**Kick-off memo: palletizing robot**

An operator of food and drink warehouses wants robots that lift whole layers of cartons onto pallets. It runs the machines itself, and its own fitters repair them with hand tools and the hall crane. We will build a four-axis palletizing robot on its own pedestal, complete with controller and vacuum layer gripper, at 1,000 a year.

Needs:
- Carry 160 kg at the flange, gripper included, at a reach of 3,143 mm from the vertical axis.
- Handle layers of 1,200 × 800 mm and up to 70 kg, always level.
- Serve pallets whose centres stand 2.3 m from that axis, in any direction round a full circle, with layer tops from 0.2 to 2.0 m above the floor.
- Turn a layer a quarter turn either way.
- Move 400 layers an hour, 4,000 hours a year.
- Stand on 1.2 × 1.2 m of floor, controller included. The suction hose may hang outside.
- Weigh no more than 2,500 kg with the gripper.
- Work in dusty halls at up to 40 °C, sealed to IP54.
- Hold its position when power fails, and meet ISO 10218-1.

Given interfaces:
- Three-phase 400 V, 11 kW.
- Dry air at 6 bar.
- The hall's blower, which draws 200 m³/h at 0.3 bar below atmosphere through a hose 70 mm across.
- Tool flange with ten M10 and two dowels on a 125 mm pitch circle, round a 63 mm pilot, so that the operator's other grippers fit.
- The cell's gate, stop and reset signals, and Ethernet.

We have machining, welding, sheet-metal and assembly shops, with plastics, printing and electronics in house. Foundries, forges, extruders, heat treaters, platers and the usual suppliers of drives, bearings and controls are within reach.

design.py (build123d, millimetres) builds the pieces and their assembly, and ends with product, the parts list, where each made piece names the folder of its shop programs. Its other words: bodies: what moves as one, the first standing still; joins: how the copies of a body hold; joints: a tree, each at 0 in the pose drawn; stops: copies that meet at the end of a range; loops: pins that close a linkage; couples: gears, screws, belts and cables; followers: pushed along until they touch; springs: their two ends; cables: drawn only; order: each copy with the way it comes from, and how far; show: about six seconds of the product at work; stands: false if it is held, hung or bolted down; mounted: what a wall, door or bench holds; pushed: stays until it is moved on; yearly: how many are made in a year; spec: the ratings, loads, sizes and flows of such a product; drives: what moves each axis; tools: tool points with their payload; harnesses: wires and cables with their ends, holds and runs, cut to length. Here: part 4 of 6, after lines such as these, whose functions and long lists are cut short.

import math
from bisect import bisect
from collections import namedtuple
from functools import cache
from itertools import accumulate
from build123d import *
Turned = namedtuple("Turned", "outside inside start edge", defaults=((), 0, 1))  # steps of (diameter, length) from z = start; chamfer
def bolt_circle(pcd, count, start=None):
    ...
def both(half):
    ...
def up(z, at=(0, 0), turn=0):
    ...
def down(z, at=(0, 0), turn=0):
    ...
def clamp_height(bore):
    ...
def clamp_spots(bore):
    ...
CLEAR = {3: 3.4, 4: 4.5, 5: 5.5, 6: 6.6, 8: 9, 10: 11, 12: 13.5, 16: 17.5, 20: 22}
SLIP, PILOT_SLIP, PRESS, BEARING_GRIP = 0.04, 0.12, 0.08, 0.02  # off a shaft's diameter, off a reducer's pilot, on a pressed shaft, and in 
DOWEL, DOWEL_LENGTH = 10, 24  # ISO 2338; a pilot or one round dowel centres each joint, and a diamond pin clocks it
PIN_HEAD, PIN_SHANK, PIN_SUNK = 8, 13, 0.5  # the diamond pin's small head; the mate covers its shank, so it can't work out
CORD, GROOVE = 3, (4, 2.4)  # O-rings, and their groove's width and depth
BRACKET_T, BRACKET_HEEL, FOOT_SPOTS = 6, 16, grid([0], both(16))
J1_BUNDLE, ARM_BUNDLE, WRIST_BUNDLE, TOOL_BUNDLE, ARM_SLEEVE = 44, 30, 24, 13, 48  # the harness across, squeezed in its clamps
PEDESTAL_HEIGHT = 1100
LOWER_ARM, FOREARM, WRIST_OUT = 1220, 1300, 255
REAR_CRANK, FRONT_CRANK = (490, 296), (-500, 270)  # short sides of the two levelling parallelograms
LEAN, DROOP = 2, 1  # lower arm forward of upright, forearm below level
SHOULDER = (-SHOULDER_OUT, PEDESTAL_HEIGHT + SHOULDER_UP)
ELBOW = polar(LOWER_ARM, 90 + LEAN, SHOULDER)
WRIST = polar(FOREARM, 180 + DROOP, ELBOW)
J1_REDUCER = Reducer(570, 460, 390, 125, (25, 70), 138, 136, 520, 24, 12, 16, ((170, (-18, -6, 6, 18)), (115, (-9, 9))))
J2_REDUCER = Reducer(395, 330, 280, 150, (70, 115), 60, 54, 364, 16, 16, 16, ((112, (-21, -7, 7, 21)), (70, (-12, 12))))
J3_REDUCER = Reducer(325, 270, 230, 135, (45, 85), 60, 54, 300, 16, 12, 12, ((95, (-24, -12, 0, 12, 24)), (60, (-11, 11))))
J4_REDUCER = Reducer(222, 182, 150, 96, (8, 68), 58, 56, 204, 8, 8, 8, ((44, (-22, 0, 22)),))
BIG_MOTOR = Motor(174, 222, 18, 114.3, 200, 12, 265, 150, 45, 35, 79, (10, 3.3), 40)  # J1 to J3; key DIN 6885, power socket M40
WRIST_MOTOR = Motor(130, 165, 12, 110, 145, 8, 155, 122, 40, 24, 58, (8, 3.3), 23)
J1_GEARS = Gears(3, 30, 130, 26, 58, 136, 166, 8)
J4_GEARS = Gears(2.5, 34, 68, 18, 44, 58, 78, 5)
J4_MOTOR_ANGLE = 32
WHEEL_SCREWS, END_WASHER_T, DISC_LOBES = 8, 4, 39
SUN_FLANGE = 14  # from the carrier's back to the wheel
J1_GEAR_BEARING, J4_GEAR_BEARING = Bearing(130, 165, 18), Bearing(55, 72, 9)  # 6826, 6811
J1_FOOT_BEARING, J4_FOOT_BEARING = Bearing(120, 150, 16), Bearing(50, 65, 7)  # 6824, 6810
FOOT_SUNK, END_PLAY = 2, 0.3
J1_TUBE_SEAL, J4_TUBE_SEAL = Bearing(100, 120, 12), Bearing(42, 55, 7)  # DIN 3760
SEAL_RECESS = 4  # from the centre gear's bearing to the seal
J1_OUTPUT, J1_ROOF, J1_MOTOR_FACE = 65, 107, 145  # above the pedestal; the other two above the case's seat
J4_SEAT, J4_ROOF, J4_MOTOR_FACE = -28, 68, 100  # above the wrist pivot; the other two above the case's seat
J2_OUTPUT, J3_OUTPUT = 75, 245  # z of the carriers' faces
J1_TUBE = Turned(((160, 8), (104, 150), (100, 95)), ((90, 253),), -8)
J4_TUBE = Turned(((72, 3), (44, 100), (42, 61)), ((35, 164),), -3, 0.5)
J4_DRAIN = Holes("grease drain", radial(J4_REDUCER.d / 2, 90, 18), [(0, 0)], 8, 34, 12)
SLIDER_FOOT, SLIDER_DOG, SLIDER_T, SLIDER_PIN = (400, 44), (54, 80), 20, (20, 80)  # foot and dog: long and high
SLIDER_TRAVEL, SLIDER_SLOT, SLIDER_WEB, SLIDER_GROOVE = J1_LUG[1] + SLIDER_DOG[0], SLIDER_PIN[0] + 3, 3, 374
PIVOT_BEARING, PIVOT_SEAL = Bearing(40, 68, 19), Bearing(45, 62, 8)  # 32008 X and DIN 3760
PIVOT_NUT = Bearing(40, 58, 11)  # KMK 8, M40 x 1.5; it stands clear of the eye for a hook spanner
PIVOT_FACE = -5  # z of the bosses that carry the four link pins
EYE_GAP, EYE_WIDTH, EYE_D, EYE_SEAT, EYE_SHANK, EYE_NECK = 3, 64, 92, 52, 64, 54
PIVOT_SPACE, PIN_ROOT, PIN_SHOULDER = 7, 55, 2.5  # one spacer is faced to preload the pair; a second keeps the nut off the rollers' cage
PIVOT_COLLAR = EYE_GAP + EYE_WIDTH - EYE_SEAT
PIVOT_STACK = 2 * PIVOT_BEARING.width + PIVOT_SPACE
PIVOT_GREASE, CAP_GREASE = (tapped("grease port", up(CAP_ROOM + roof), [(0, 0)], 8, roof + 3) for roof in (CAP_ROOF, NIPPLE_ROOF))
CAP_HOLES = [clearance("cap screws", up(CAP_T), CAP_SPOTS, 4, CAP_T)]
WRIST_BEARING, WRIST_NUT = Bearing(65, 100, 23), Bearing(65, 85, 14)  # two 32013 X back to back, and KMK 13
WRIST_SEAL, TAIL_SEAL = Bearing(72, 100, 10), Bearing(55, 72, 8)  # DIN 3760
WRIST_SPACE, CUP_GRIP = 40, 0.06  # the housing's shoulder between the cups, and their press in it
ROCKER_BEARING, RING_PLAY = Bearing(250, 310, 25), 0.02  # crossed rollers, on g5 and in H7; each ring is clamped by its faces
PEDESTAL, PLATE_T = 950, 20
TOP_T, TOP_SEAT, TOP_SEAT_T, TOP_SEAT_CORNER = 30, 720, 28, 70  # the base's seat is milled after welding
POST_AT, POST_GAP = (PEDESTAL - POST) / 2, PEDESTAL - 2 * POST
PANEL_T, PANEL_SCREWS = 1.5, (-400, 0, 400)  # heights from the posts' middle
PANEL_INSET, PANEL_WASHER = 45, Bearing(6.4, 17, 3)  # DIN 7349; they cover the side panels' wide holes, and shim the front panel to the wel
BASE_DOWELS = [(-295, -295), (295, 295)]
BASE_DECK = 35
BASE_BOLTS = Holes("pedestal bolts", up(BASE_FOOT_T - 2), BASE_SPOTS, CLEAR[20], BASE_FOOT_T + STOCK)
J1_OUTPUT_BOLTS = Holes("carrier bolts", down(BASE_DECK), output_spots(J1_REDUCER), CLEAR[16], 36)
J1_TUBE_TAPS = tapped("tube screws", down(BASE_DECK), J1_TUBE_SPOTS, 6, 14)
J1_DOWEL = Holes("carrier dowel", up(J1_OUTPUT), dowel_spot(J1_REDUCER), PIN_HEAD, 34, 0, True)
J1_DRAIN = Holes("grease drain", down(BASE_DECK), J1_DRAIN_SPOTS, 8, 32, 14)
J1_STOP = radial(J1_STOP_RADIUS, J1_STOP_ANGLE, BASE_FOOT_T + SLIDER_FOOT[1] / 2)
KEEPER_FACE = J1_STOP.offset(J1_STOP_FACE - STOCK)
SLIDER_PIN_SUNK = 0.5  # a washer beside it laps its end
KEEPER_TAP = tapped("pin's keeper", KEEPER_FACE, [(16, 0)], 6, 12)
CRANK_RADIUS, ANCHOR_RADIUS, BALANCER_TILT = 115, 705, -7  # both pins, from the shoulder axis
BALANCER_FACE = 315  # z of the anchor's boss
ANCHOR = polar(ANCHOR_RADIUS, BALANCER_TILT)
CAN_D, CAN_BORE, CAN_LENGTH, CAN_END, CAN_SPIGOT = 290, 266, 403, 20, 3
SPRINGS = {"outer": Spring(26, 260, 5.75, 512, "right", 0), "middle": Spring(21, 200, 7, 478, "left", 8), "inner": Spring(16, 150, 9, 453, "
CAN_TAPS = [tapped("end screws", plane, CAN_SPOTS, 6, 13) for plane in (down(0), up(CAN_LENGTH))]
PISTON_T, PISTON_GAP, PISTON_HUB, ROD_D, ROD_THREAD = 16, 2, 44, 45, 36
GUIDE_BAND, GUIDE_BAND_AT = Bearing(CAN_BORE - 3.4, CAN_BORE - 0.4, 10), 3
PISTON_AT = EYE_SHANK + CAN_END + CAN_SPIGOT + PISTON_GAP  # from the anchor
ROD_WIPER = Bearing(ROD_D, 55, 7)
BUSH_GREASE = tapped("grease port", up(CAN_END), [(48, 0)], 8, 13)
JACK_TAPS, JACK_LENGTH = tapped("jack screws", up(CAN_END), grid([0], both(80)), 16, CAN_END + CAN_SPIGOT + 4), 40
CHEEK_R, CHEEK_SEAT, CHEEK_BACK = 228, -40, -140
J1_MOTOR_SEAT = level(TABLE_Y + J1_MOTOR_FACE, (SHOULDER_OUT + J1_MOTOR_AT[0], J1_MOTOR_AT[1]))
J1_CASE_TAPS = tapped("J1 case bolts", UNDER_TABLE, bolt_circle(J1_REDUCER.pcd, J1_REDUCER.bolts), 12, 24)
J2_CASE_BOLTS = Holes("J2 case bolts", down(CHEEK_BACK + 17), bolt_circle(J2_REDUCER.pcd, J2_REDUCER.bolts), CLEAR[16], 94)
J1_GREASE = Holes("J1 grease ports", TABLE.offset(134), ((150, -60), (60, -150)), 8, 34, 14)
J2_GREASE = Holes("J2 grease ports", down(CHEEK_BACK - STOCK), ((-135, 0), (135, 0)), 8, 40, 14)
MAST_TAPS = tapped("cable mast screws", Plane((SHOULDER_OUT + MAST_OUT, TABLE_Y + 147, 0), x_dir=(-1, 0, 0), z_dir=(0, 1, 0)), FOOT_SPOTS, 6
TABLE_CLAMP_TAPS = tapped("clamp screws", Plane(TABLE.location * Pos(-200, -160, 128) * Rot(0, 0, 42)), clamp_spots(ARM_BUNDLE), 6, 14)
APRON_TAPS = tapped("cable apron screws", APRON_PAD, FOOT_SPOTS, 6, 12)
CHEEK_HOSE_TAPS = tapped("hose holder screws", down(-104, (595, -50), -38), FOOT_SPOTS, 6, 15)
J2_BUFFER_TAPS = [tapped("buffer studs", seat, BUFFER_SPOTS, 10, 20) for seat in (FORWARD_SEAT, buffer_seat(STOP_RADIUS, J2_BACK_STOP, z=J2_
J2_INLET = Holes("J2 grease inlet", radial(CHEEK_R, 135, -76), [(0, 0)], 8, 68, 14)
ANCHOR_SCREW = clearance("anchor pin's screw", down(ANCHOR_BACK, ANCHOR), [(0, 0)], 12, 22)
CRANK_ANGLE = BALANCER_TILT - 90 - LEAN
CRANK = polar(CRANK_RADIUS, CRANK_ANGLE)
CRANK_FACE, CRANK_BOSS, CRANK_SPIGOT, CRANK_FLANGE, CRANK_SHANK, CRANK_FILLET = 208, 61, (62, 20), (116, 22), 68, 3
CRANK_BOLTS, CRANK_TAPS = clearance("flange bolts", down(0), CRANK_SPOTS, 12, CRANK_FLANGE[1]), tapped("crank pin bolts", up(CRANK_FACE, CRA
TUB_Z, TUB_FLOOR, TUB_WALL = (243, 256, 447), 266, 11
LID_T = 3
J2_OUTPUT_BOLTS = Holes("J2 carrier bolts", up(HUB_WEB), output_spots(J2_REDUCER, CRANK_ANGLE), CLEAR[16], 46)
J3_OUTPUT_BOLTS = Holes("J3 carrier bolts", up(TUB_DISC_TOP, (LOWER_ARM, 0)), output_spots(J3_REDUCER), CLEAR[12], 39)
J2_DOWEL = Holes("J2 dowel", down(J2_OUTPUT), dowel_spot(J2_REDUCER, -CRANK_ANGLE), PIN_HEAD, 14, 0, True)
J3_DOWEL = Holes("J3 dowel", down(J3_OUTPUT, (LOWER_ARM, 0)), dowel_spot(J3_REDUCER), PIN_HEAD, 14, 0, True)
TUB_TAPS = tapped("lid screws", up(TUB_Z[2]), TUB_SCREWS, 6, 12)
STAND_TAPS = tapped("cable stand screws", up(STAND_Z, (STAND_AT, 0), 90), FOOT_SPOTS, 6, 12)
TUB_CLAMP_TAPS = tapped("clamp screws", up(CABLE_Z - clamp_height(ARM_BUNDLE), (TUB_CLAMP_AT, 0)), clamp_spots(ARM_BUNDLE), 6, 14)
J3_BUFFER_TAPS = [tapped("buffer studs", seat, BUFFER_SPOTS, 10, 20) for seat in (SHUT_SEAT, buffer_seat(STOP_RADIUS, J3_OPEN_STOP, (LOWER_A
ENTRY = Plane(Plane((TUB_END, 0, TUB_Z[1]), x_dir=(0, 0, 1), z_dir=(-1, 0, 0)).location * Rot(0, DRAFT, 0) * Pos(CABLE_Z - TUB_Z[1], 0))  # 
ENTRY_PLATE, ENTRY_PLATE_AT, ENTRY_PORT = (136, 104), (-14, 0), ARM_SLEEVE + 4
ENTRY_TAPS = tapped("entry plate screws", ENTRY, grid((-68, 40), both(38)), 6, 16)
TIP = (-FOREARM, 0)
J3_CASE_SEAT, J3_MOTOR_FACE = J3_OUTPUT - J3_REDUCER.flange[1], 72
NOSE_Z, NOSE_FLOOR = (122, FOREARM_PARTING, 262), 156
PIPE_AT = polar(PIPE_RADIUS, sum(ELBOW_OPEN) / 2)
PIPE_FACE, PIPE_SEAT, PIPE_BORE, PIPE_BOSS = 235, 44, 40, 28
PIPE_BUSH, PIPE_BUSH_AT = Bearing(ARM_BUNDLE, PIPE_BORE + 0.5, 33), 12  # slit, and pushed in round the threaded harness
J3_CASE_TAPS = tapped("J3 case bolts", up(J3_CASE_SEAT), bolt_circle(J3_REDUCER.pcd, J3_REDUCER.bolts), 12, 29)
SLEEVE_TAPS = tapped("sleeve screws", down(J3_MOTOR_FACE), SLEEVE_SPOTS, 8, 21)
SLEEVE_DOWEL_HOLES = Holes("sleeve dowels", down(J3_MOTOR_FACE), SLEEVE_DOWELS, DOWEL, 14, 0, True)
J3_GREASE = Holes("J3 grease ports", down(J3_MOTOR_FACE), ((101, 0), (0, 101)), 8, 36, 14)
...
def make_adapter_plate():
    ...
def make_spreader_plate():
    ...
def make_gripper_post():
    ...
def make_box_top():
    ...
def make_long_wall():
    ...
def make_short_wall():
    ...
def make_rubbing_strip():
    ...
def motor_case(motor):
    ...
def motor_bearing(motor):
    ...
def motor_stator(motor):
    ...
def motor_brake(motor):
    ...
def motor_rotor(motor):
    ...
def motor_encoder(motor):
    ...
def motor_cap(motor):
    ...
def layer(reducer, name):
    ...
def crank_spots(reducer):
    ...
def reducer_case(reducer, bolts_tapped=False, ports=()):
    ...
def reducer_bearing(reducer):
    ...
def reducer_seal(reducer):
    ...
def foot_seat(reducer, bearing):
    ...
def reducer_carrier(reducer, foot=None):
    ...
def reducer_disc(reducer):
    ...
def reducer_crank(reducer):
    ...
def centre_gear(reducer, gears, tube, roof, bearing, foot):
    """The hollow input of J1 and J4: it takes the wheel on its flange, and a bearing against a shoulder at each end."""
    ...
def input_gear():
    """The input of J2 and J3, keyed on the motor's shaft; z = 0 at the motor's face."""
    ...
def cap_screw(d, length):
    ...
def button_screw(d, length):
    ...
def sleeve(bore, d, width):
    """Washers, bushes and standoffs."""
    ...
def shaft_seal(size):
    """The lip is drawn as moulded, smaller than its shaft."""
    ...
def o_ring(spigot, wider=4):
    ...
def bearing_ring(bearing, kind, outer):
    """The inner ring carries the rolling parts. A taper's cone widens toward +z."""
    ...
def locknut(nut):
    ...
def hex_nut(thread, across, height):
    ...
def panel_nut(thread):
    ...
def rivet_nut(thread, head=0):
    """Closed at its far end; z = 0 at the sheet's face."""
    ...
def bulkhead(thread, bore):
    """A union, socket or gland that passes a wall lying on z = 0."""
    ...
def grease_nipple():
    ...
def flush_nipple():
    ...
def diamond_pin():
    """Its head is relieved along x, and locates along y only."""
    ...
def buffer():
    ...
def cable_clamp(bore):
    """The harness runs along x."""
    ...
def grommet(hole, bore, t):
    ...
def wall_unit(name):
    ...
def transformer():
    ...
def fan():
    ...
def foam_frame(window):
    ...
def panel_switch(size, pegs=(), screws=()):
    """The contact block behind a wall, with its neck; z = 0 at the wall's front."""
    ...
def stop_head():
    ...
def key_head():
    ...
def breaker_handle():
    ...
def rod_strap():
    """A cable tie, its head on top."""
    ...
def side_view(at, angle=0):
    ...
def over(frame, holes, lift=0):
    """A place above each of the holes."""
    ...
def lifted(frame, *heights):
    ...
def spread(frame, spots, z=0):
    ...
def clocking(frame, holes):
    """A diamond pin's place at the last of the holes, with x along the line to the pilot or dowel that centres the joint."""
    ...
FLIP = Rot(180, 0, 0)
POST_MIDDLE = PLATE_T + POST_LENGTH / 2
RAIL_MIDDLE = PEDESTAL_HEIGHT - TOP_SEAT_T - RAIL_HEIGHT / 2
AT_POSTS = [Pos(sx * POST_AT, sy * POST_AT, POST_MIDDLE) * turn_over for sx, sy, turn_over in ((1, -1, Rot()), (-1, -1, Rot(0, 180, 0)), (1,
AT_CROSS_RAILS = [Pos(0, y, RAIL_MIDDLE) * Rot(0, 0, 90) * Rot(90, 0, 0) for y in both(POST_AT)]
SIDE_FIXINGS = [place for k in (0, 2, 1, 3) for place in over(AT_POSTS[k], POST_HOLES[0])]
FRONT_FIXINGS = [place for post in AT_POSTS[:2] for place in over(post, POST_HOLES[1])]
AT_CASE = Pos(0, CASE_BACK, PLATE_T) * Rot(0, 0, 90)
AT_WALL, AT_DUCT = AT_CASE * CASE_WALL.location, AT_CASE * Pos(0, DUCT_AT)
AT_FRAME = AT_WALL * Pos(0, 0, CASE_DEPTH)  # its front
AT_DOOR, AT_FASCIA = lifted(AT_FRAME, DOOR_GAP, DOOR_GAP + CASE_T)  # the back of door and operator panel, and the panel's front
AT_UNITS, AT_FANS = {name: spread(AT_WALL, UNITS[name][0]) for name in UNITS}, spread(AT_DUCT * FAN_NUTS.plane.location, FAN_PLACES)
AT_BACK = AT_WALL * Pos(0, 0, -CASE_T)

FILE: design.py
AT_TRANSFORMER = Pos(-TRANSFORMER_AT[0], CASE_BACK + TRANSFORMER_AT[1], PLATE_T)
AT_STOP_BOARD, AT_BATTERY_BOARD = AT_WALL * Pos(*STOP_BOARD_AT, STANDOFF - CASE_T), AT_FASCIA * Pos(*BATTERY_AT, STANDOFF - CASE_T)
AT_EARTHS = [*spread(AT_WALL, CASE_STUDS), *(place * FLIP for place in spread(AT_DOOR, (PANEL_STUD, DOOR_STUD)))]
FLOOR_FIXINGS = over(Pos(), FLOOR_TAPS, CASE_T)[:4] + over(Pos(), FLOOR_TAPS, 4)[4:]
BOARD_CORNERS = spread(AT_STOP_BOARD, board_spots(STOP_BOARD)) + spread(AT_BATTERY_BOARD, board_spots(BATTERY_BOARD))

AT_BASE = Pos(0, 0, PEDESTAL_HEIGHT)
AT_J1_STOP = AT_BASE * J1_STOP.location
AT_TURRET, AT_ARM = side_view(SHOULDER), side_view(SHOULDER, 90 + LEAN)
AT_ROCKER, AT_FOREARM, AT_WRIST = side_view(ELBOW), side_view(ELBOW, DROOP), side_view(WRIST)
AT_SLEEVE = AT_FOREARM * down(J3_MOTOR_FACE).location
AT_WRIST_PIN = AT_FOREARM * down(NOSE_FLOOR, TIP).location
AT_BALANCER = side_view(SHOULDER, BALANCER_TILT) * Pos(ANCHOR_RADIUS, 0, BALANCER_FACE + EYE_GAP + EYE_WIDTH / 2) * Rot(0, -90, 0)  # z from the anchor to the crank
AT_CAN = AT_BALANCER * Pos(0, 0, EYE_SHANK + CAN_END)
AT_CAN_REAR, AT_CAN_FRONT = AT_CAN * Rot(0, 180, 0), AT_CAN * Pos(0, 0, CAN_LENGTH)
AT_SPRINGS = {which: AT_BALANCER * Pos(0, 0, PISTON_AT + PISTON_T + spring.seat) for which, spring in SPRINGS.items()}

# Reducer cases, their carriers and the motors, J1 to J4.
AT_CASES = [AT_BASE * Pos(0, 0, J1_OUTPUT), AT_TURRET * down(J2_OUTPUT).location, AT_FOREARM * down(J3_OUTPUT).location, AT_WRIST * WRIST_PLAN.offset(-J4_REDUCER.flange[1]).location]
AT_CARRIERS = [AT_CASES[0], AT_ARM * down(J2_OUTPUT, turn=CRANK_ANGLE).location, AT_ARM * down(J3_OUTPUT, (LOWER_ARM, 0)).location, AT_CASES[3]]
AT_MOTORS = [AT_TURRET * J1_MOTOR_SEAT.location, AT_TURRET * down(CHEEK_BACK, turn=-90).location, AT_SLEEVE * Rot(0, 0, 180), AT_WRIST * J4_MOTOR_SEAT.location]
AT_ROTORS = [AT_MOTORS[0] * Rot(0, 0, 270), AT_MOTORS[1], AT_MOTORS[2], AT_MOTORS[3] * Rot(0, 0, J4_MOTOR_ANGLE + 180)]  # a pinion's tooth points at its wheel
AT_J1_SUN, AT_J4_SUN = AT_CASES[0] * Rot(0, 0, 90 + 180 / J1_GEARS.wheel), AT_CASES[3] * Rot(0, 0, J4_MOTOR_ANGLE + 180 / J4_GEARS.wheel)
J1_ROOF_Z, J4_ROOF_Z = J1_REDUCER.flange[1] + J1_ROOF, J4_REDUCER.flange[1] + J4_ROOF
BIG_SHAFT_END, WRIST_SHAFT_END = -BIG_MOTOR.shaft_length - 1, -WRIST_MOTOR.shaft_length - 1
AT_TOOL = AT_CASES[3] * Pos(0, 0, -FLANGE_T)
AT_BOX_TOP = AT_TOOL * Pos(0, 0, BOX_TOP - BOX_PLATE_T)
AT_LONG_WALLS = [AT_BOX_TOP * Rot(0, 0, a) * Pos(0, BOX[1] / 2) for a in (0, 180)]
AT_VACUUM_VALVE = AT_BOX_TOP * Pos(*SPIGOT_AT)
AT_VALVES, AT_MODULE, AT_SWITCH = AT_TOOL * Pos(*VALVE_AT, BOX_TOP), AT_TOOL * Pos(*MODULE_AT, BOX_TOP + SPREADER_T), AT_TOOL * Pos(*SWITCH_AT, BOX_TOP)
# Round dowels: under the base, the rocker's sleeve and the tool. Diamond pins: the same three, then the carriers of J1 to J4
AT_DOWELS = [AT_BASE * Pos(*BASE_DOWELS[0]), over(AT_FOREARM, SLEEVE_DOWEL_HOLES)[0], over(AT_TOOL, TOOL_DOWEL_HOLES)[0]]
AT_DIAMOND_PINS = [AT_BASE * Pos(*BASE_DOWELS[1]) * Rot(0, 0, 45), clocking(AT_FOREARM, SLEEVE_DOWEL_HOLES), clocking(AT_TOOL, TOOL_DOWEL_HOLES),
                   clocking(AT_BASE, J1_DOWEL) * FLIP, clocking(AT_ARM, J2_DOWEL) * FLIP, clocking(AT_ARM, J3_DOWEL) * FLIP, clocking(AT_TOOL, J4_DOWEL) * FLIP]

# The six pivots, on the faces of their bosses: rear link below and above, rod at rocker and wrist, balancer at anchor and crank.
AT_PIVOTS = [AT_TURRET * up(PIVOT_FACE, REAR_CRANK, 90 + LEAN).location, AT_ROCKER * up(PIVOT_FACE, REAR_CRANK, 90 + LEAN).location,
             AT_ROCKER * up(PIVOT_FACE, FRONT_CRANK, 180 + DROOP).location, AT_WRIST * up(PIVOT_FACE, FRONT_CRANK, DROOP).location,
             AT_TURRET * up(BALANCER_FACE, ANCHOR, 180 + BALANCER_TILT).location, AT_ARM * up(BALANCER_FACE, CRANK, CRANK_ANGLE).location]
AT_PIVOT_BEARINGS = [pivot * place for place in (Pos(0, 0, PIVOT_COLLAR), Pos(0, 0, PIVOT_COLLAR + PIVOT_STACK) * FLIP) for pivot in AT_PIVOTS]
AT_CAPS = [pivot * Pos(0, 0, EYE_GAP + EYE_WIDTH) for pivot in AT_PIVOTS]
AT_WRIST_BEARINGS = [AT_WRIST_PIN * Pos(0, 0, WRIST_COLLAR + WRIST_BEARING.width) * place for place in (FLIP, Pos(0, 0, WRIST_SPACE))]
AT_WRIST_CAP = AT_WRIST * down(KNUCKLE_BACK).location
AT_BUFFERS = [over(frame, taps) for frame, seats in ((AT_TURRET, J2_BUFFER_TAPS), (AT_ARM, J3_BUFFER_TAPS), (AT_ROCKER, [RISE_BUFFER_TAP])) for taps in seats]

BRACKET_FEET = {"arm": (AT_CASE, CABLE_ARM_NUTS), "mast": (AT_TURRET, MAST_TAPS), "apron": (AT_TURRET, APRON_TAPS), "stand": (AT_ARM, STAND_TAPS), "junction": (AT_WRIST, BRACKET_TAPS)}
AT_BRACKETS = {which: frame * taps.plane.location for which, (frame, taps) in BRACKET_FEET.items()}
AT_CLAMPS = {**{which: place * bracket_taps(which).plane.location for which, place in AT_BRACKETS.items()},
             "table": AT_TURRET * TABLE_CLAMP_TAPS.plane.location, "tub": AT_ARM * TUB_CLAMP_TAPS.plane.location,
             "nose": AT_FOREARM * NOSE_CLAMP_TAPS.plane.location, "wrist": AT_WRIST * WRIST_CLAMP_TAPS.plane.location,
             "gripper": AT_TOOL * Pos(0, 0, BOX_TOP) * TOOL_CLAMP_TAPS.plane.location}
AT_LINK = AT_PIVOTS[0] * Pos(0, 0, EYE_GAP)
AT_HOLDERS = [AT_ROCKER * ROCKER_HOSE_TAPS.plane.location, AT_LINK * LINK_HOSE_TAPS.plane.location]
AT_LONG_HOLDER, AT_BOOM = AT_FOREARM * BEAM_HOSE_TAPS.plane.location, AT_TURRET * CHEEK_HOSE_TAPS.plane.location
AT_SHORT_HOLDER = AT_CROSS_RAILS[1] * RAIL_TAPS.plane.location
AT_HOSE_EYES = [frame * leg(strip, 1).location * Pos(*hose_eye(strip), strip.t)
                for frame, strip in ((AT_LONG_HOLDER, LONG_HOSE_HOLDER), *((frame, HOSE_HOLDER) for frame in AT_HOLDERS), (AT_BOOM, HOSE_BOOM), (AT_SHORT_HOLDER, SHORT_HOSE_HOLDER))]
AT_JUNCTION = AT_BRACKETS["junction"] * leg(CABLE_BRACKETS["junction"][0], 0).location

# Grease goes into each reducer by a nipple, and leaves by a plug; J1 and J4 drain at the bottom and vent at the top.
J1_PORTS, J2_PORTS, J3_PORTS, J4_PORTS = over(AT_TURRET, J1_GREASE), over(AT_TURRET, J2_INLET) + over(AT_TURRET, J2_GREASE), over(AT_FOREARM, J3_GREASE), over(AT_WRIST, J4_GREASE)
AT_NIPPLES = [J1_PORTS[0], J2_PORTS[0], J3_PORTS[0], J4_PORTS[0], *over(AT_CAN_FRONT, BUSH_GREASE), *over(AT_CAPS[4], CAP_GREASE), *over(AT_CAPS[5], CAP_GREASE)]
AT_PLUGS = [J1_PORTS[1], J2_PORTS[1], J3_PORTS[1], J4_PORTS[1], J2_PORTS[2], *over(AT_BASE, J1_DRAIN), *over(AT_CASES[3], J4_DRAIN)]


def clamp_screws(bore, *clamps):
    return [place for which in clamps for place in spread(AT_CLAMPS[which], clamp_spots(bore), 2 * clamp_height(bore))]


def layered(frame, reducer, *names):
    return lifted(frame, *(layer(reducer, name)[0] for name in names))


def at_each(places, piece):
    return [place * piece for place in places]


if __name__ == "__main__":
    pivot_cap, dowel = make_pivot_cap(), turned(Turned(((DOWEL, DOWEL_LENGTH),)))
    sunk = -DOWEL_LENGTH / 2
    assembly = Compound(children=[
        Pos(0, 0, 0) * make_floor_plate(),  # Floor plate-1
        *at_each(AT_POSTS, make_post()),  # Post
        *at_each([Pos(x, 0, RAIL_MIDDLE) * Rot(90, 0, 0) for x in both(POST_AT)], make_side_rail()),  # Side rail
        *at_each(AT_CROSS_RAILS, make_cross_rail()),  # Cross rail
        Pos(0, 0, PEDESTAL_HEIGHT - TOP_SEAT_T) * make_top_plate(),  # Top plate-1
        *at_each([Rot(0, 0, a) * Pos(0, -PEDESTAL / 2, POST_MIDDLE) * Rot(90, 0, 0) for a in (90, -90)], make_side_panel()),  # Side panel
        Pos(0, PANEL_INSET - PEDESTAL / 2, POST_MIDDLE) * Rot(90, 0, 0) * make_front_panel(),  # Front panel-1
        *at_each([place * Pos(0, 0, PANEL_T) for place in SIDE_FIXINGS] + FRONT_FIXINGS + over(AT_BASE, KEEPER_TAP), sleeve(*PANEL_WASHER)),  # Panel washer
        *at_each([place * Pos(0, 0, PANEL_T + PANEL_WASHER.width) for place in SIDE_FIXINGS + FRONT_FIXINGS] + over(AT_BASE, KEEPER_TAP, PANEL_WASHER.width), button_screw(6, 12)),  # Panel screw

        AT_CASE * make_controller_case(),  # Controller case-1
        *at_each([AT_CASE * Pos(0, y, 0) * Rot(90, 0, 0) for y in (-CASE_WIDTH / 2, CASE_WIDTH / 2 + CASE_T)], make_controller_side()),  # Controller side
        AT_FRAME * Pos(0, 0, -CASE_T) * make_controller_frame(),  # Controller frame-1
        AT_DUCT * make_air_duct(),  # Air duct-1
        *at_each([AT_DUCT * Pos(0, y, 0) * Rot(90, 0, 0) for y in (-DUCT_WIDTH / 2, DUCT_WIDTH / 2 + DUCT_T)], make_duct_cheek()),  # Duct cheek
        AT_DOOR * make_operator_panel(),  # Operator panel-1
        AT_DOOR * Pos(*PANEL_AT) * FLIP * foam_frame(PANEL_WINDOW),  # Panel seal-1
        AT_DOOR * make_controller_door(),  # Controller door-1
        AT_DOOR * Pos(*DOOR_AT) * FLIP * foam_frame(DOOR_WINDOW),  # Door seal-1
        *at_each(over(AT_CASE, UNIT_NUTS), rivet_nut(5)),  # Unit rivet nut
        *at_each(over(AT_CASE, CABLE_ARM_NUTS), rivet_nut(6)),  # Case rivet nut
        *at_each(over(AT_DUCT, FAN_NUTS), rivet_nut(4)),  # Duct rivet nut
        *at_each(spread(AT_FRAME, DOOR_SPOTS + PANEL_SPOTS) + spread(AT_FASCIA, BATTERY_SPOTS), rivet_nut(6, DOOR_GAP)),  # Door rivet nut
        *at_each(spread(AT_DOOR, DOOR_SPOTS, DOOR_T) + spread(AT_FASCIA, PANEL_SPOTS) + spread(AT_FASCIA, BATTERY_SPOTS, DOOR_GAP + BATTERY_WALL), button_screw(6, 16)),  # Door screw
        *at_each(FLOOR_FIXINGS, sleeve(*FLOOR_WASHER)),  # Floor lock washer
        *at_each([place * Pos(0, 0, FLOOR_WASHER.width) for place in FLOOR_FIXINGS], cap_screw(8, 20)),  # Floor screw
        AT_TRANSFORMER * transformer(),  # Transformer-1
        *at_each(AT_UNITS["Servo amplifier"], wall_unit("Servo amplifier")),  # Servo amplifier
        AT_UNITS["Servo amplifier"][0] * Pos(0, 0, DOOR_GAP) * FLIP * foam_frame(SINK_WINDOWS["Servo amplifier"]),  # Amplifier seal-1
        *at_each(AT_UNITS["Braking resistor"], wall_unit("Braking resistor")),  # Braking resistor
        AT_UNITS["Braking resistor"][0] * Pos(0, 0, DOOR_GAP) * FLIP * foam_frame(SINK_WINDOWS["Braking resistor"]),  # Resistor seal-1
        *at_each(AT_UNITS["Processor"], wall_unit("Processor")),  # Processor
        *at_each(AT_UNITS["Power supply"], wall_unit("Power supply")),  # Power supply
        *at_each(AT_UNITS["Contactor"], wall_unit("Contactor")),  # Contactor
        *at_each(AT_UNITS["Air service unit"], wall_unit("Air service unit")),  # Air service unit
        *at_each(over(AT_CASE, UNIT_NUTS, 3), cap_screw(5, 16)),  # Unit screw
        *at_each(AT_FANS, fan()),  # Fan
        *at_each(over(AT_DUCT, FAN_NUTS, FAN_T), cap_screw(4, 50)),  # Fan screw
        AT_WALL * Pos(*CABLE_PORT_AT) * grommet(CABLE_PORT, J1_BUNDLE, CASE_T),  # Grommet-1
        AT_FASCIA * Pos(*BATTERY_PORT_AT) * grommet(BATTERY_PORT, 10, CASE_T),  # Battery grommet-1
        *at_each([place * Pos(0, 0, -t) for place, t in zip(AT_EARTHS, [CASE_T] * 6 + [DOOR_T])], turned(Turned(((6, EARTH_STUD),), edge=0.3))),  # Earth stud
        *at_each(AT_EARTHS, sleeve(*EARTH_WASHER)),  # Earth lock washer
        *at_each([place * Pos(0, 0, EARTH_WASHER.width + LUG_T) for place in AT_EARTHS], hex_nut(6, 10, 5.2)),  # Earth nut
        AT_FASCIA * Pos(*AIR_PORT_AT) * FLIP * bulkhead(AIR_THREAD, 6.5),  # Air inlet-1
        AT_FASCIA * Pos(*BUTTON_AT) * panel_switch(BUTTON, SWITCH_PEG),  # Stop button-1
        AT_FASCIA * Pos(*BUTTON_AT) * stop_head(),  # Stop button head-1
        AT_FASCIA * Pos(*MODE_AT) * panel_switch(BUTTON, SWITCH_PEG),  # Mode switch-1
        AT_FASCIA * Pos(*MODE_AT) * key_head(),  # Mode switch head-1
        AT_FASCIA * Pos(*BREAKER_AT) * panel_switch(BREAKER, screws=BREAKER_SPOTS),  # Breaker-1
        AT_FASCIA * Pos(*BREAKER_AT) * breaker_handle(),  # Breaker handle-1
        *at_each(spread(AT_FASCIA * Pos(*BREAKER_AT), BREAKER_SPOTS, HANDLE_T), cap_screw(4, 25)),  # Breaker screw
        *at_each([AT_FASCIA * Pos(*MAINS_PORT_AT) * FLIP, AT_BACK * Pos(*PRIMARY_AT)], bulkhead(MAINS_PORT, MAINS_CABLE)),  # Mains gland
        AT_BACK * Pos(*SECONDARY_AT) * bulkhead(MAINS_PORT, SECONDARY_CABLE),  # Secondary gland-1
        AT_FASCIA * Pos(*PENDANT_PORT_AT) * FLIP * bulkhead(MAINS_PORT, 3),  # Pendant socket-1
        AT_FASCIA * Pos(*NETWORK_PORT_AT) * FLIP * bulkhead(MAINS_PORT, 3),  # Network socket-1
        *at_each([AT_FASCIA * Pos(*at, -CASE_T) * FLIP for at in (MAINS_PORT_AT, PENDANT_PORT_AT, NETWORK_PORT_AT)] + spread(AT_WALL, (PRIMARY_AT, SECONDARY_AT)), panel_nut(MAINS_PORT)),  # Gland nut
        AT_FASCIA * Pos(*GATE_PORT_AT) * FLIP * bulkhead(SOCKET_THREAD, 3),  # Gate socket-1
        AT_FASCIA * Pos(*GATE_PORT_AT, -CASE_T) * FLIP * panel_nut(SOCKET_THREAD),  # Socket nut-1
        AT_BACK * Pos(*FAN_PORT_AT) * bulkhead(SOCKET_THREAD, 3),  # Rear socket-1
        AT_WALL * Pos(*FAN_PORT_AT) * panel_nut(SOCKET_THREAD),  # Socket nut-2
        *at_each([corner * Pos(0, 0, -STANDOFF) for corner in BOARD_CORNERS], sleeve(3, STANDOFF_D, STANDOFF)),  # Standoff
        AT_STOP_BOARD * make_stop_board(),  # Stop board-1
        AT_BATTERY_BOARD * make_battery_board(),  # Battery board-1
        *at_each([corner * Pos(0, 0, BOARD_T) for corner in BOARD_CORNERS], cap_screw(3, 8)),  # Board screw
        AT_FASCIA * Pos(*BATTERY_AT, DOOR_GAP) * make_battery_box(),  # Battery box-1
        AT_FASCIA * Pos(*BATTERY_AT) * foam_frame(grown(BATTERY_BOX, -4)),  # Box seal-1

        AT_BASE * make_base(),  # Base-1
        *at_each(over(AT_BASE, BASE_BOLTS), cap_screw(20, 55)),  # Base bolt
        AT_J1_STOP * Pos(SLIDER_TRAVEL / 2, -SLIDER_FOOT[1] / 2, -SLIDER_T / 2) * make_stop_slider(),  # Stop slider-1
        AT_BASE * KEEPER_FACE.location * Pos(0, 0, -SLIDER_PIN_SUNK - SLIDER_PIN[1]) * turned(Turned(((SLIDER_PIN[0] + BEARING_GRIP, SLIDER_PIN[1]),))),  # Slider pin-1
        *at_each([place * Pos(0, 0, sunk) for place in AT_DOWELS], dowel),  # Dowel
        *at_each([place * Pos(0, 0, -PIN_SHANK - PIN_SUNK) for place in AT_DIAMOND_PINS], diamond_pin()),  # Diamond pin
        AT_BASE * Pos(0, 0, BASE_DECK) * make_j1_cable_tube(),  # J1 cable tube-1
        AT_BASE * Pos(0, 0, BASE_DECK + GROOVE[1] / 2) * o_ring(J1_TUBE.outside[1][0], 0),  # Tube O ring-1
        *at_each(over(AT_BASE, J1_TUBE_TAPS, -J1_TUBE.start), cap_screw(6, 20)),  # Tube screw
        AT_TURRET * make_turret(),  # Turret-1
        AT_ARM * make_lower_arm(),  # Lower arm-1
        AT_FOREARM * make_forearm(),  # Forearm-1
        AT_ROCKER * make_rocker(),  # Rocker-1
        AT_LINK * make_rear_link(),  # Rear link-1
        AT_WRIST * make_wrist_housing(),  # Wrist housing-1
        AT_TOOL * make_tool_flange(),  # Tool flange-1
        *at_each([place for seat in AT_BUFFERS for place in seat], buffer()),  # Buffer
        *at_each(AT_NIPPLES, grease_nipple()),  # Grease nipple
        *at_each(AT_PLUGS, cap_screw(8, 10)),  # Grease plug
        *at_each([place for cap in AT_CAPS[:4] for place in over(cap, PIVOT_GREASE)], flush_nipple()),  # Flush nipple

        AT_CASES[0] * reducer_case(J1_REDUCER),  # J1 reducer case-1
        *at_each(layered(AT_CASES[0], J1_REDUCER, "front bearing", "back bearing"), reducer_bearing(J1_REDUCER)),  # J1 main bearing
        AT_CASES[0] * Pos(0, 0, 8) * reducer_seal(J1_REDUCER),  # J1 output seal-1
        AT_CARRIERS[0] * reducer_carrier(J1_REDUCER, J1_FOOT_BEARING),  # J1 carrier-1
        *at_each(layered(AT_CARRIERS[0], J1_REDUCER, "disc", "second disc"), reducer_disc(J1_REDUCER)),  # J1 cycloid disc
        *at_each(spread(AT_CARRIERS[0], crank_spots(J1_REDUCER)), reducer_crank(J1_REDUCER)),  # J1 crankshaft
        AT_CASES[0] * Pos(0, 0, J1_REDUCER.flange[1] - GROOVE[1] / 2) * o_ring(J1_REDUCER.spigot),  # J1 O ring-1
        AT_CARRIERS[0] * Pos(0, 0, GROOVE[1] / 2) * o_ring(J1_REDUCER.bore),  # J1 carrier O ring-1
        AT_CASES[1] * reducer_case(J2_REDUCER, bolts_tapped=True),  # J2 reducer case-1
        *at_each(layered(AT_CASES[1], J2_REDUCER, "front bearing", "back bearing"), reducer_bearing(J2_REDUCER)),  # J2 main bearing
        AT_CASES[1] * Pos(0, 0, 8) * reducer_seal(J2_REDUCER),  # J2 output seal-1
        AT_CARRIERS[1] * reducer_carrier(J2_REDUCER),  # J2 carrier-1
        *at_each(layered(AT_CARRIERS[1], J2_REDUCER, "disc", "second disc"), reducer_disc(J2_REDUCER)),  # J2 cycloid disc
        *at_each(spread(AT_CARRIERS[1], crank_spots(J2_REDUCER)), reducer_crank(J2_REDUCER)),  # J2 crankshaft
        AT_CASES[1] * Pos(0, 0, J2_REDUCER.flange[1] - GROOVE[1] / 2) * o_ring(J2_REDUCER.spigot),  # J2 O ring-1
        AT_CASES[2] * reducer_case(J3_REDUCER),  # J3 reducer case-1
        *at_each(layered(AT_CASES[2], J3_REDUCER, "front bearing", "back bearing"), reducer_bearing(J3_REDUCER)),  # J3 main bearing
        AT_CASES[2] * Pos(0, 0, 8) * reducer_seal(J3_REDUCER),  # J3 output seal-1
        AT_CARRIERS[2] * reducer_carrier(J3_REDUCER),  # J3 carrier-1
        *at_each(layered(AT_CARRIERS[2], J3_REDUCER, "disc", "second disc"), reducer_disc(J3_REDUCER)),  # J3 cycloid disc
        *at_each(spread(AT_CARRIERS[2], crank_spots(J3_REDUCER)), reducer_crank(J3_REDUCER)),  # J3 crankshaft
        AT_CASES[2] * Pos(0, 0, J3_REDUCER.flange[1] - GROOVE[1] / 2) * o_ring(J3_REDUCER.spigot),  # J3 O ring-1
        AT_CASES[3] * reducer_case(J4_REDUCER, ports=[J4_DRAIN]),  # J4 reducer case-1
        *at_each(layered(AT_CASES[3], J4_REDUCER, "front bearing", "back bearing"), reducer_bearing(J4_REDUCER)),  # J4 main bearing
        AT_CASES[3] * Pos(0, 0, 8) * reducer_seal(J4_REDUCER),  # J4 output seal-1
        AT_CARRIERS[3] * reducer_carrier(J4_REDUCER, J4_FOOT_BEARING),  # J4 carrier-1
        *at_each(layered(AT_CARRIERS[3], J4_REDUCER, "disc", "second disc"), reducer_disc(J4_REDUCER)),  # J4 cycloid disc
        *at_each(spread(AT_CARRIERS[3], crank_spots(J4_REDUCER)), reducer_crank(J4_REDUCER)),  # J4 crankshaft
        AT_CASES[3] * Pos(0, 0, J4_REDUCER.flange[1] - GROOVE[1] / 2) * o_ring(J4_REDUCER.spigot),  # J4 O ring-1
        AT_CARRIERS[3] * Pos(0, 0, GROOVE[1] / 2) * o_ring(J4_REDUCER.bore),  # J4 carrier O ring-1
        *at_each(over(AT_TURRET, J1_CASE_TAPS, J1_REDUCER.flange[1] - J1_REDUCER.flange[0]), cap_screw(12, 65)),  # J1 case bolt
        *at_each(over(AT_BASE, J1_OUTPUT_BOLTS), cap_screw(16, 55)),  # J1 carrier bolt
        *at_each(over(AT_TURRET, J2_CASE_BOLTS), cap_screw(16, 110)),  # J2 case bolt
        *at_each(over(AT_ARM, J2_OUTPUT_BOLTS), cap_screw(16, 65)),  # J2 carrier bolt
        *at_each(over(AT_FOREARM, J3_CASE_TAPS, J3_REDUCER.flange[1] - J3_REDUCER.flange[0]), cap_screw(12, 65)),  # J3 case bolt
        *at_each(over(AT_ARM, J3_OUTPUT_BOLTS), cap_screw(12, 50)),  # J3 carrier bolt
        *at_each(over(AT_WRIST, J4_CASE_TAPS, J4_REDUCER.flange[1] - J4_REDUCER.flange[0]), cap_screw(8, 75)),  # J4 case bolt
        *at_each(over(AT_TOOL, FLANGE_BOLTS), cap_screw(8, 35)),  # J4 carrier bolt

        AT_J1_SUN * centre_gear(J1_REDUCER, J1_GEARS, J1_TUBE, J1_ROOF_Z, J1_GEAR_BEARING, J1_FOOT_BEARING),  # J1 centre gear-1
        AT_J1_SUN * Pos(0, 0, foot_seat(J1_REDUCER, J1_FOOT_BEARING)) * bearing_ring(J1_FOOT_BEARING, "ball", False),  # J1 foot bearing inner-1
        AT_J1_SUN * Pos(0, 0, foot_seat(J1_REDUCER, J1_FOOT_BEARING)) * bearing_ring(J1_FOOT_BEARING, "ball", True),  # J1 foot bearing outer-1
        AT_J1_SUN * Pos(0, 0, J1_REDUCER.width + SUN_FLANGE) * make_j1_wheel(),  # J1 wheel-1
        *at_each(over(AT_J1_SUN, wheel_holes(J1_GEARS), J1_REDUCER.width + SUN_FLANGE), cap_screw(8, 35)),  # J1 wheel screw
        AT_J1_SUN * Pos(0, 0, J1_ROOF_Z - END_PLAY) * bearing_ring(J1_GEAR_BEARING, "ball", False),  # J1 gear bearing inner-1
        AT_J1_SUN * Pos(0, 0, J1_ROOF_Z - END_PLAY) * bearing_ring(J1_GEAR_BEARING, "ball", True),  # J1 gear bearing outer-1
        AT_J1_SUN * Pos(0, 0, J1_ROOF_Z + J1_GEAR_BEARING.width + SEAL_RECESS) * shaft_seal(J1_TUBE_SEAL),  # J1 tube seal-1
        AT_ROTORS[0] * Pos(0, 0, BIG_SHAFT_END) * make_j1_pinion(),  # J1 pinion-1
        AT_ROTORS[0] * Pos(0, 0, BIG_SHAFT_END - END_WASHER_T) * sleeve(CLEAR[10], 45, END_WASHER_T),  # J1 end washer-1
        AT_ROTORS[1] * input_gear(),  # J2 input gear-1
        AT_ROTORS[2] * input_gear(),  # J3 input gear-1
        *at_each([rotor * Pos(0, 0, BIG_SHAFT_END - END_WASHER_T) * FLIP for rotor in AT_ROTORS[:3]], cap_screw(10, 25)),  # Shaft screw
        AT_J4_SUN * centre_gear(J4_REDUCER, J4_GEARS, J4_TUBE, J4_ROOF_Z, J4_GEAR_BEARING, J4_FOOT_BEARING),  # J4 centre gear-1
        AT_J4_SUN * Pos(0, 0, foot_seat(J4_REDUCER, J4_FOOT_BEARING)) * bearing_ring(J4_FOOT_BEARING, "ball", False),  # J4 foot bearing inner-1
        AT_J4_SUN * Pos(0, 0, foot_seat(J4_REDUCER, J4_FOOT_BEARING)) * bearing_ring(J4_FOOT_BEARING, "ball", True),  # J4 foot bearing outer-1
        AT_J4_SUN * Pos(0, 0, J4_REDUCER.width + SUN_FLANGE) * make_j4_wheel(),  # J4 wheel-1
        *at_each(over(AT_J4_SUN, wheel_holes(J4_GEARS), J4_REDUCER.width + SUN_FLANGE), cap_screw(5, 25)),  # J4 wheel screw
        AT_J4_SUN * Pos(0, 0, J4_ROOF_Z - END_PLAY) * bearing_ring(J4_GEAR_BEARING, "ball", False),  # J4 gear bearing inner-1
        AT_J4_SUN * Pos(0, 0, J4_ROOF_Z - END_PLAY) * bearing_ring(J4_GEAR_BEARING, "ball", True),  # J4 gear bearing outer-1
        AT_J4_SUN * Pos(0, 0, J4_ROOF_Z + J4_GEAR_BEARING.width + SEAL_RECESS) * shaft_seal(J4_TUBE_SEAL),  # J4 tube seal-1
        AT_CASES[3] * make_j4_cable_tube(),  # J4 cable tube-1
        AT_ROTORS[3] * Pos(0, 0, WRIST_SHAFT_END) * make_j4_pinion(),  # J4 pinion-1
        AT_ROTORS[3] * Pos(0, 0, WRIST_SHAFT_END - END_WASHER_T) * sleeve(CLEAR[8], 32, END_WASHER_T),  # J4 end washer-1
        AT_ROTORS[3] * Pos(0, 0, WRIST_SHAFT_END - END_WASHER_T) * FLIP * cap_screw(8, 20),  # J4 shaft screw-1

        *at_each(AT_MOTORS[:3], motor_case(BIG_MOTOR)),  # Motor case
        *at_each(AT_MOTORS[:3], motor_stator(BIG_MOTOR)),  # Motor stator
        *at_each(AT_ROTORS[:3], motor_rotor(BIG_MOTOR)),  # Motor rotor
        *at_each([place for motor in AT_MOTORS[:3] for place in lifted(motor, 4, BIG_MOTOR.length - 20)], motor_bearing(BIG_MOTOR)),  # Motor bearing
        *at_each(AT_MOTORS[:3], motor_brake(BIG_MOTOR)),  # Motor brake
        *at_each(AT_MOTORS[:3], motor_encoder(BIG_MOTOR)),  # Motor encoder
        *at_each(AT_MOTORS[:3], motor_cap(BIG_MOTOR)),  # Motor cap
        *at_each([motor * Pos(0, 0, GROOVE[1] / 2) for motor in AT_MOTORS[:3]], o_ring(BIG_MOTOR.pilot)),  # Motor O ring
        *at_each([place for motor in AT_MOTORS[:3] for place in spread(motor, bolt_circle(BIG_MOTOR.pcd, 4), BIG_MOTOR.flange)], cap_screw(12, 35)),  # Motor bolt
        AT_MOTORS[3] * motor_case(WRIST_MOTOR),  # Wrist motor case-1
        AT_MOTORS[3] * motor_stator(WRIST_MOTOR),  # Wrist motor stator-1
        AT_ROTORS[3] * motor_rotor(WRIST_MOTOR),  # Wrist motor rotor-1
        *at_each(lifted(AT_MOTORS[3], 4, WRIST_MOTOR.length - 20), motor_bearing(WRIST_MOTOR)),  # Wrist motor bearing
        AT_MOTORS[3] * motor_brake(WRIST_MOTOR),  # Wrist motor brake-1
        AT_MOTORS[3] * motor_encoder(WRIST_MOTOR),  # Wrist motor encoder-1
        AT_MOTORS[3] * motor_cap(WRIST_MOTOR),  # Wrist motor cap-1
        AT_MOTORS[3] * Pos(0, 0, GROOVE[1] / 2) * o_ring(WRIST_MOTOR.pilot),  # Wrist motor O ring-1
        *at_each(over(AT_WRIST, J4_MOTOR_TAPS, WRIST_MOTOR.flange), cap_screw(8, 25)),  # Wrist motor bolt

        AT_SLEEVE * make_rocker_sleeve(),  # Rocker sleeve-1
        *at_each(over(AT_FOREARM, SLEEVE_TAPS, SLEEVE_FLANGE), cap_screw(8, 30)),  # Sleeve screw
        AT_ROCKER * Pos(0, 0, ROCKER_FACE) * bearing_ring(ROCKER_BEARING, "crossed", False),  # Rocker bearing inner-1
        AT_ROCKER * Pos(0, 0, ROCKER_FACE) * bearing_ring(ROCKER_BEARING, "crossed", True),  # Rocker bearing outer-1
        AT_SLEEVE * Pos(0, 0, SLEEVE_LENGTH) * make_inner_clamp_ring(),  # Inner clamp ring-1
        *at_each(over(AT_SLEEVE, SLEEVE_RING_TAPS, RING_GAP + RING_T), cap_screw(5, 25)),  # Inner ring screw
        AT_ROCKER * down(ROCKER_FACE).location * make_outer_clamp_ring(),  # Outer clamp ring-1
        *at_each(over(AT_ROCKER, ROCKER_TAPS, RING_GAP + RING_T), cap_screw(6, 25)),  # Outer ring screw
        AT_PIVOTS[2] * Pos(EYE_SHANK, 0, EYE_GAP + EYE_WIDTH / 2) * Rot(0, 90, 0) * make_levelling_rod(),  # Levelling rod-1

        AT_PIVOTS[2] * Pos(ROD_STRAP_AT, 0, EYE_GAP + EYE_WIDTH / 2) * Rot(0, 90, 0) * rod_strap(),  # Rod strap-1
        *at_each([pivot * Pos(0, 0, EYE_GAP) for pivot in AT_PIVOTS[2:5]], make_rod_eye()),  # Rod eye
        AT_PIVOTS[5] * Pos(0, 0, EYE_GAP) * make_balancer_eye(),  # Balancer eye-1
        *at_each(AT_PIVOTS[:4], make_link_pin()),  # Link pin
        AT_PIVOTS[4] * make_anchor_pin(),  # Anchor pin-1
        *at_each(over(AT_TURRET, ANCHOR_SCREW), cap_screw(12, 45)),  # Anchor screw
        AT_ARM * CRANK_TAPS.plane.location * make_crank_pin(),  # Crank pin-1
        *at_each(over(AT_ARM, CRANK_TAPS, CRANK_FLANGE[1]), cap_screw(12, 45)),  # Crank bolt
        *at_each([pivot * Pos(0, 0, EYE_GAP) for pivot in AT_PIVOTS], shaft_seal(PIVOT_SEAL)),  # Pivot seal
        *at_each(AT_PIVOT_BEARINGS, bearing_ring(PIVOT_BEARING, "taper", False)),  # Pivot bearing cone
        *at_each(AT_PIVOT_BEARINGS, bearing_ring(PIVOT_BEARING, "taper", True)),  # Pivot bearing cup
        *at_each([pivot * Pos(0, 0, PIVOT_COLLAR + z) for z in (PIVOT_BEARING.width, PIVOT_STACK) for pivot in AT_PIVOTS], make_pivot_spacer()),  # Pivot spacer
        *at_each([pivot * Pos(0, 0, PIVOT_COLLAR + PIVOT_STACK + PIVOT_SPACE) for pivot in AT_PIVOTS], locknut(PIVOT_NUT)),  # Pivot locknut
        *at_each(AT_CAPS[:2], pivot_cap),  # Pivot cap
        *at_each(AT_CAPS[2:4], pivot_cap),  # Black pivot cap
        *at_each(AT_CAPS[4:], make_balancer_cap()),  # Balancer cap
        *at_each([place for cap in AT_CAPS for place in over(cap, CAP_HOLES[0])], button_screw(4, 12)),  # Pivot cap screw

        AT_WRIST_PIN * make_wrist_pin(),  # Wrist pin-1
        *at_each(over(AT_WRIST_PIN, WRIST_PIN_HOLES[0]), cap_screw(8, 30)),  # Wrist pin screw
        AT_WRIST * Pos(0, 0, KNUCKLE_FRONT - WRIST_SEAL.width - 1) * shaft_seal(WRIST_SEAL),  # Wrist seal-1
        *at_each(AT_WRIST_BEARINGS, bearing_ring(WRIST_BEARING, "taper", False)),  # Wrist bearing cone
        *at_each(AT_WRIST_BEARINGS, bearing_ring(WRIST_BEARING, "taper", True)),  # Wrist bearing cup
        AT_WRIST_PIN * Pos(0, 0, WRIST_COLLAR + WRIST_BEARING.width) * make_wrist_spacer(),  # Wrist spacer-1
        AT_WRIST_PIN * Pos(0, 0, WRIST_COLLAR + WRIST_STACK) * locknut(WRIST_NUT),  # Wrist locknut-1
        AT_WRIST_CAP * make_wrist_cap(),  # Wrist cap-1
        AT_WRIST_CAP * Pos(0, 0, WRIST_CAP_T - TAIL_SEAL.width) * shaft_seal(TAIL_SEAL),  # Tail seal-1
        *at_each(over(AT_WRIST, WRIST_CAP_TAPS, WRIST_CAP_T), cap_screw(6, 30)),  # Wrist cap screw

        AT_CAN * make_balancer_tube(),  # Balancer tube-1
        AT_CAN_REAR * make_balancer_rear(),  # Balancer rear-1
        AT_CAN_FRONT * make_balancer_front(),  # Balancer front-1
        *at_each([place for taps in CAN_TAPS for place in over(AT_CAN, taps, CAN_END)], cap_screw(6, 30)),  # Balancer screw
        AT_CAN_FRONT * make_rod_bush(),  # Rod bush-1
        AT_CAN_FRONT * Pos(0, 0, CAN_END - ROD_WIPER.width) * shaft_seal(ROD_WIPER),  # Rod wiper-1
        *at_each(over(AT_CAN_REAR, JACK_TAPS, JACK_LENGTH - CAN_END - CAN_SPIGOT), cap_screw(16, JACK_LENGTH)),  # Jack screw
        *at_each(over(AT_CAN_REAR, JACK_TAPS), hex_nut(16, 24, 8)),  # Jack nut
        AT_BALANCER * Pos(0, 0, PISTON_AT) * make_piston_rod(),  # Piston rod-1
        AT_BALANCER * Pos(0, 0, PISTON_AT) * make_piston(),  # Piston-1
        AT_BALANCER * Pos(0, 0, PISTON_AT + GUIDE_BAND_AT) * sleeve(*GUIDE_BAND),  # Guide band-1
        AT_SPRINGS["outer"] * make_outer_spring(),  # Outer spring-1
        AT_SPRINGS["middle"] * make_middle_spring(),  # Middle spring-1
        AT_SPRINGS["inner"] * make_inner_spring(),  # Inner spring-1

        AT_ARM * Pos(0, 0, TUB_Z[2]) * make_elbow_lid(),  # Elbow lid-1
        AT_FOREARM * Pos(0, 0, NOSE_Z[2]) * make_wrist_lid(),  # Wrist lid-1
        AT_ARM * ENTRY.location * make_entry_plate(),  # Entry plate-1
        AT_ARM * ENTRY.offset(LID_T).location * grommet(ENTRY_PORT, ARM_SLEEVE - 1, LID_T),  # Entry grommet-1
        *at_each(over(AT_ARM, TUB_TAPS, LID_T) + over(AT_FOREARM, NOSE_TAPS, LID_T) + over(AT_ARM, ENTRY_TAPS, LID_T), button_screw(6, 12)),  # Lid screw
        AT_FOREARM * Pos(*PIPE_AT, PIPE_FACE) * make_elbow_pipe(),  # Elbow pipe-1
        AT_FOREARM * Pos(*PIPE_AT, PIPE_FACE + PIPE_BUSH_AT) * sleeve(*PIPE_BUSH),  # Pipe bush-1
        AT_BRACKETS["arm"] * make_cable_arm(),  # Cable arm-1
        AT_BRACKETS["mast"] * make_cable_mast(),  # Cable mast-1
        AT_BRACKETS["apron"] * make_cable_apron(),  # Cable apron-1
        AT_BRACKETS["stand"] * make_cable_stand(),  # Cable stand-1
        AT_BRACKETS["junction"] * make_junction_bracket(),  # Junction bracket-1
        *at_each(AT_HOLDERS, make_hose_holder()),  # Hose holder
        AT_LONG_HOLDER * make_long_hose_holder(),  # Long hose holder-1
        AT_SHORT_HOLDER * make_short_hose_holder(),  # Short hose holder-1
        AT_BOOM * make_hose_boom(),  # Hose boom-1
        *at_each(spread(AT_BOOM, FOOT_SPOTS, HOSE_BOOM.t), cap_screw(6, 20)),  # Boom screw
        *at_each([AT_HOSE_EYES[k] for k in (0, 2, 4)], grommet(HOSE_PORT, HOSE_D - 1, BRACKET_T)),  # Hose grommet
        AT_HOSE_EYES[1] * make_hose_guide(),  # Hose guide-1
        AT_HOSE_EYES[1] * Pos(0, 0, -BRACKET_T) * FLIP * locknut(GUIDE_NUT),  # Guide nut-1
        AT_HOSE_EYES[3] * grommet(HOSE_PORT, HOSE_D - 1, HOSE_BOOM.t),  # Boom grommet-1
        *at_each([place for foot in (*AT_BRACKETS.values(), *AT_HOLDERS, AT_LONG_HOLDER, AT_SHORT_HOLDER) for place in spread(foot, FOOT_SPOTS, BRACKET_T)], cap_screw(6, 16)),  # Bracket screw
        *at_each([AT_CLAMPS["arm"], AT_CLAMPS["mast"]], cable_clamp(J1_BUNDLE)),  # Base clamp
        *at_each(clamp_screws(J1_BUNDLE, "arm", "mast"), cap_screw(6, 65)),  # Base clamp screw
        *at_each([AT_CLAMPS["table"], AT_CLAMPS["tub"]], cable_clamp(ARM_BUNDLE)),  # Table clamp
        *at_each(clamp_screws(ARM_BUNDLE, "table", "tub"), cap_screw(6, 55)),  # Table clamp screw
        *at_each([AT_CLAMPS["apron"], AT_CLAMPS["stand"]], cable_clamp(ARM_SLEEVE)),  # Arm clamp
        *at_each(clamp_screws(ARM_SLEEVE, "apron", "stand"), cap_screw(6, 70)),  # Arm clamp screw
        *at_each([AT_CLAMPS["nose"], AT_CLAMPS["junction"]], cable_clamp(WRIST_BUNDLE)),  # Wrist clamp
        *at_each(clamp_screws(WRIST_BUNDLE, "nose", "junction"), cap_screw(6, 45)),  # Wrist clamp screw
        *at_each(spread(AT_JUNCTION, AIR_SPOTS), bulkhead(AIR_THREAD, 4)),  # Air union
        *at_each(spread(AT_JUNCTION, AIR_SPOTS, BRACKET_T) + [AT_FASCIA * Pos(*AIR_PORT_AT, -CASE_T) * FLIP], panel_nut(AIR_THREAD)),  # Union nut
        AT_JUNCTION * Pos(*SOCKET_SPOT) * bulkhead(SOCKET_THREAD, 3),  # Tool socket-1
        AT_JUNCTION * Pos(*SOCKET_SPOT, BRACKET_T) * panel_nut(SOCKET_THREAD),  # Socket nut-3

        AT_TOOL * Pos(0, 0, -ADAPTER_T) * make_adapter_plate(),  # Adapter plate-1
        AT_TOOL * grommet(TOOL_BORE, TUBE_BUSH.bore, ADAPTER_T),  # Tool grommet-1
        AT_WRIST * WRIST_PLAN.offset(WRIST_DECK_Z - TUBE_BUSH.width).location * sleeve(*TUBE_BUSH),  # Tube bush-1
        *at_each(over(AT_TOOL, TOOL_TAPS, ADAPTER_T), cap_screw(10, 25)),  # Tool screw
        *at_each(spread(AT_TOOL, POST_SPOTS, BOX_TOP + SPREADER_T), make_gripper_post()),  # Gripper post
        *at_each(spread(AT_TOOL, POST_SPOTS), cap_screw(12, 30)),  # Post bolt
        AT_TOOL * Pos(0, 0, BOX_TOP) * make_spreader_plate(),  # Spreader plate-1
        AT_BOX_TOP * make_box_top(),  # Box top-1
        *at_each(AT_LONG_WALLS, make_long_wall()),  # Long wall
        *at_each([wall * RUB_TAPS.plane.location for wall in AT_LONG_WALLS], make_rubbing_strip()),  # Rubbing strip
        *at_each([place for wall in AT_LONG_WALLS for place in over(wall, RUB_TAPS, RUB_STRIP_T)], button_screw(4, 8)),  # Strip screw
        *at_each([AT_BOX_TOP * Rot(0, 0, a) * Pos(0, BOX[0] / 2) for a in (90, 270)], make_short_wall()),  # Short wall
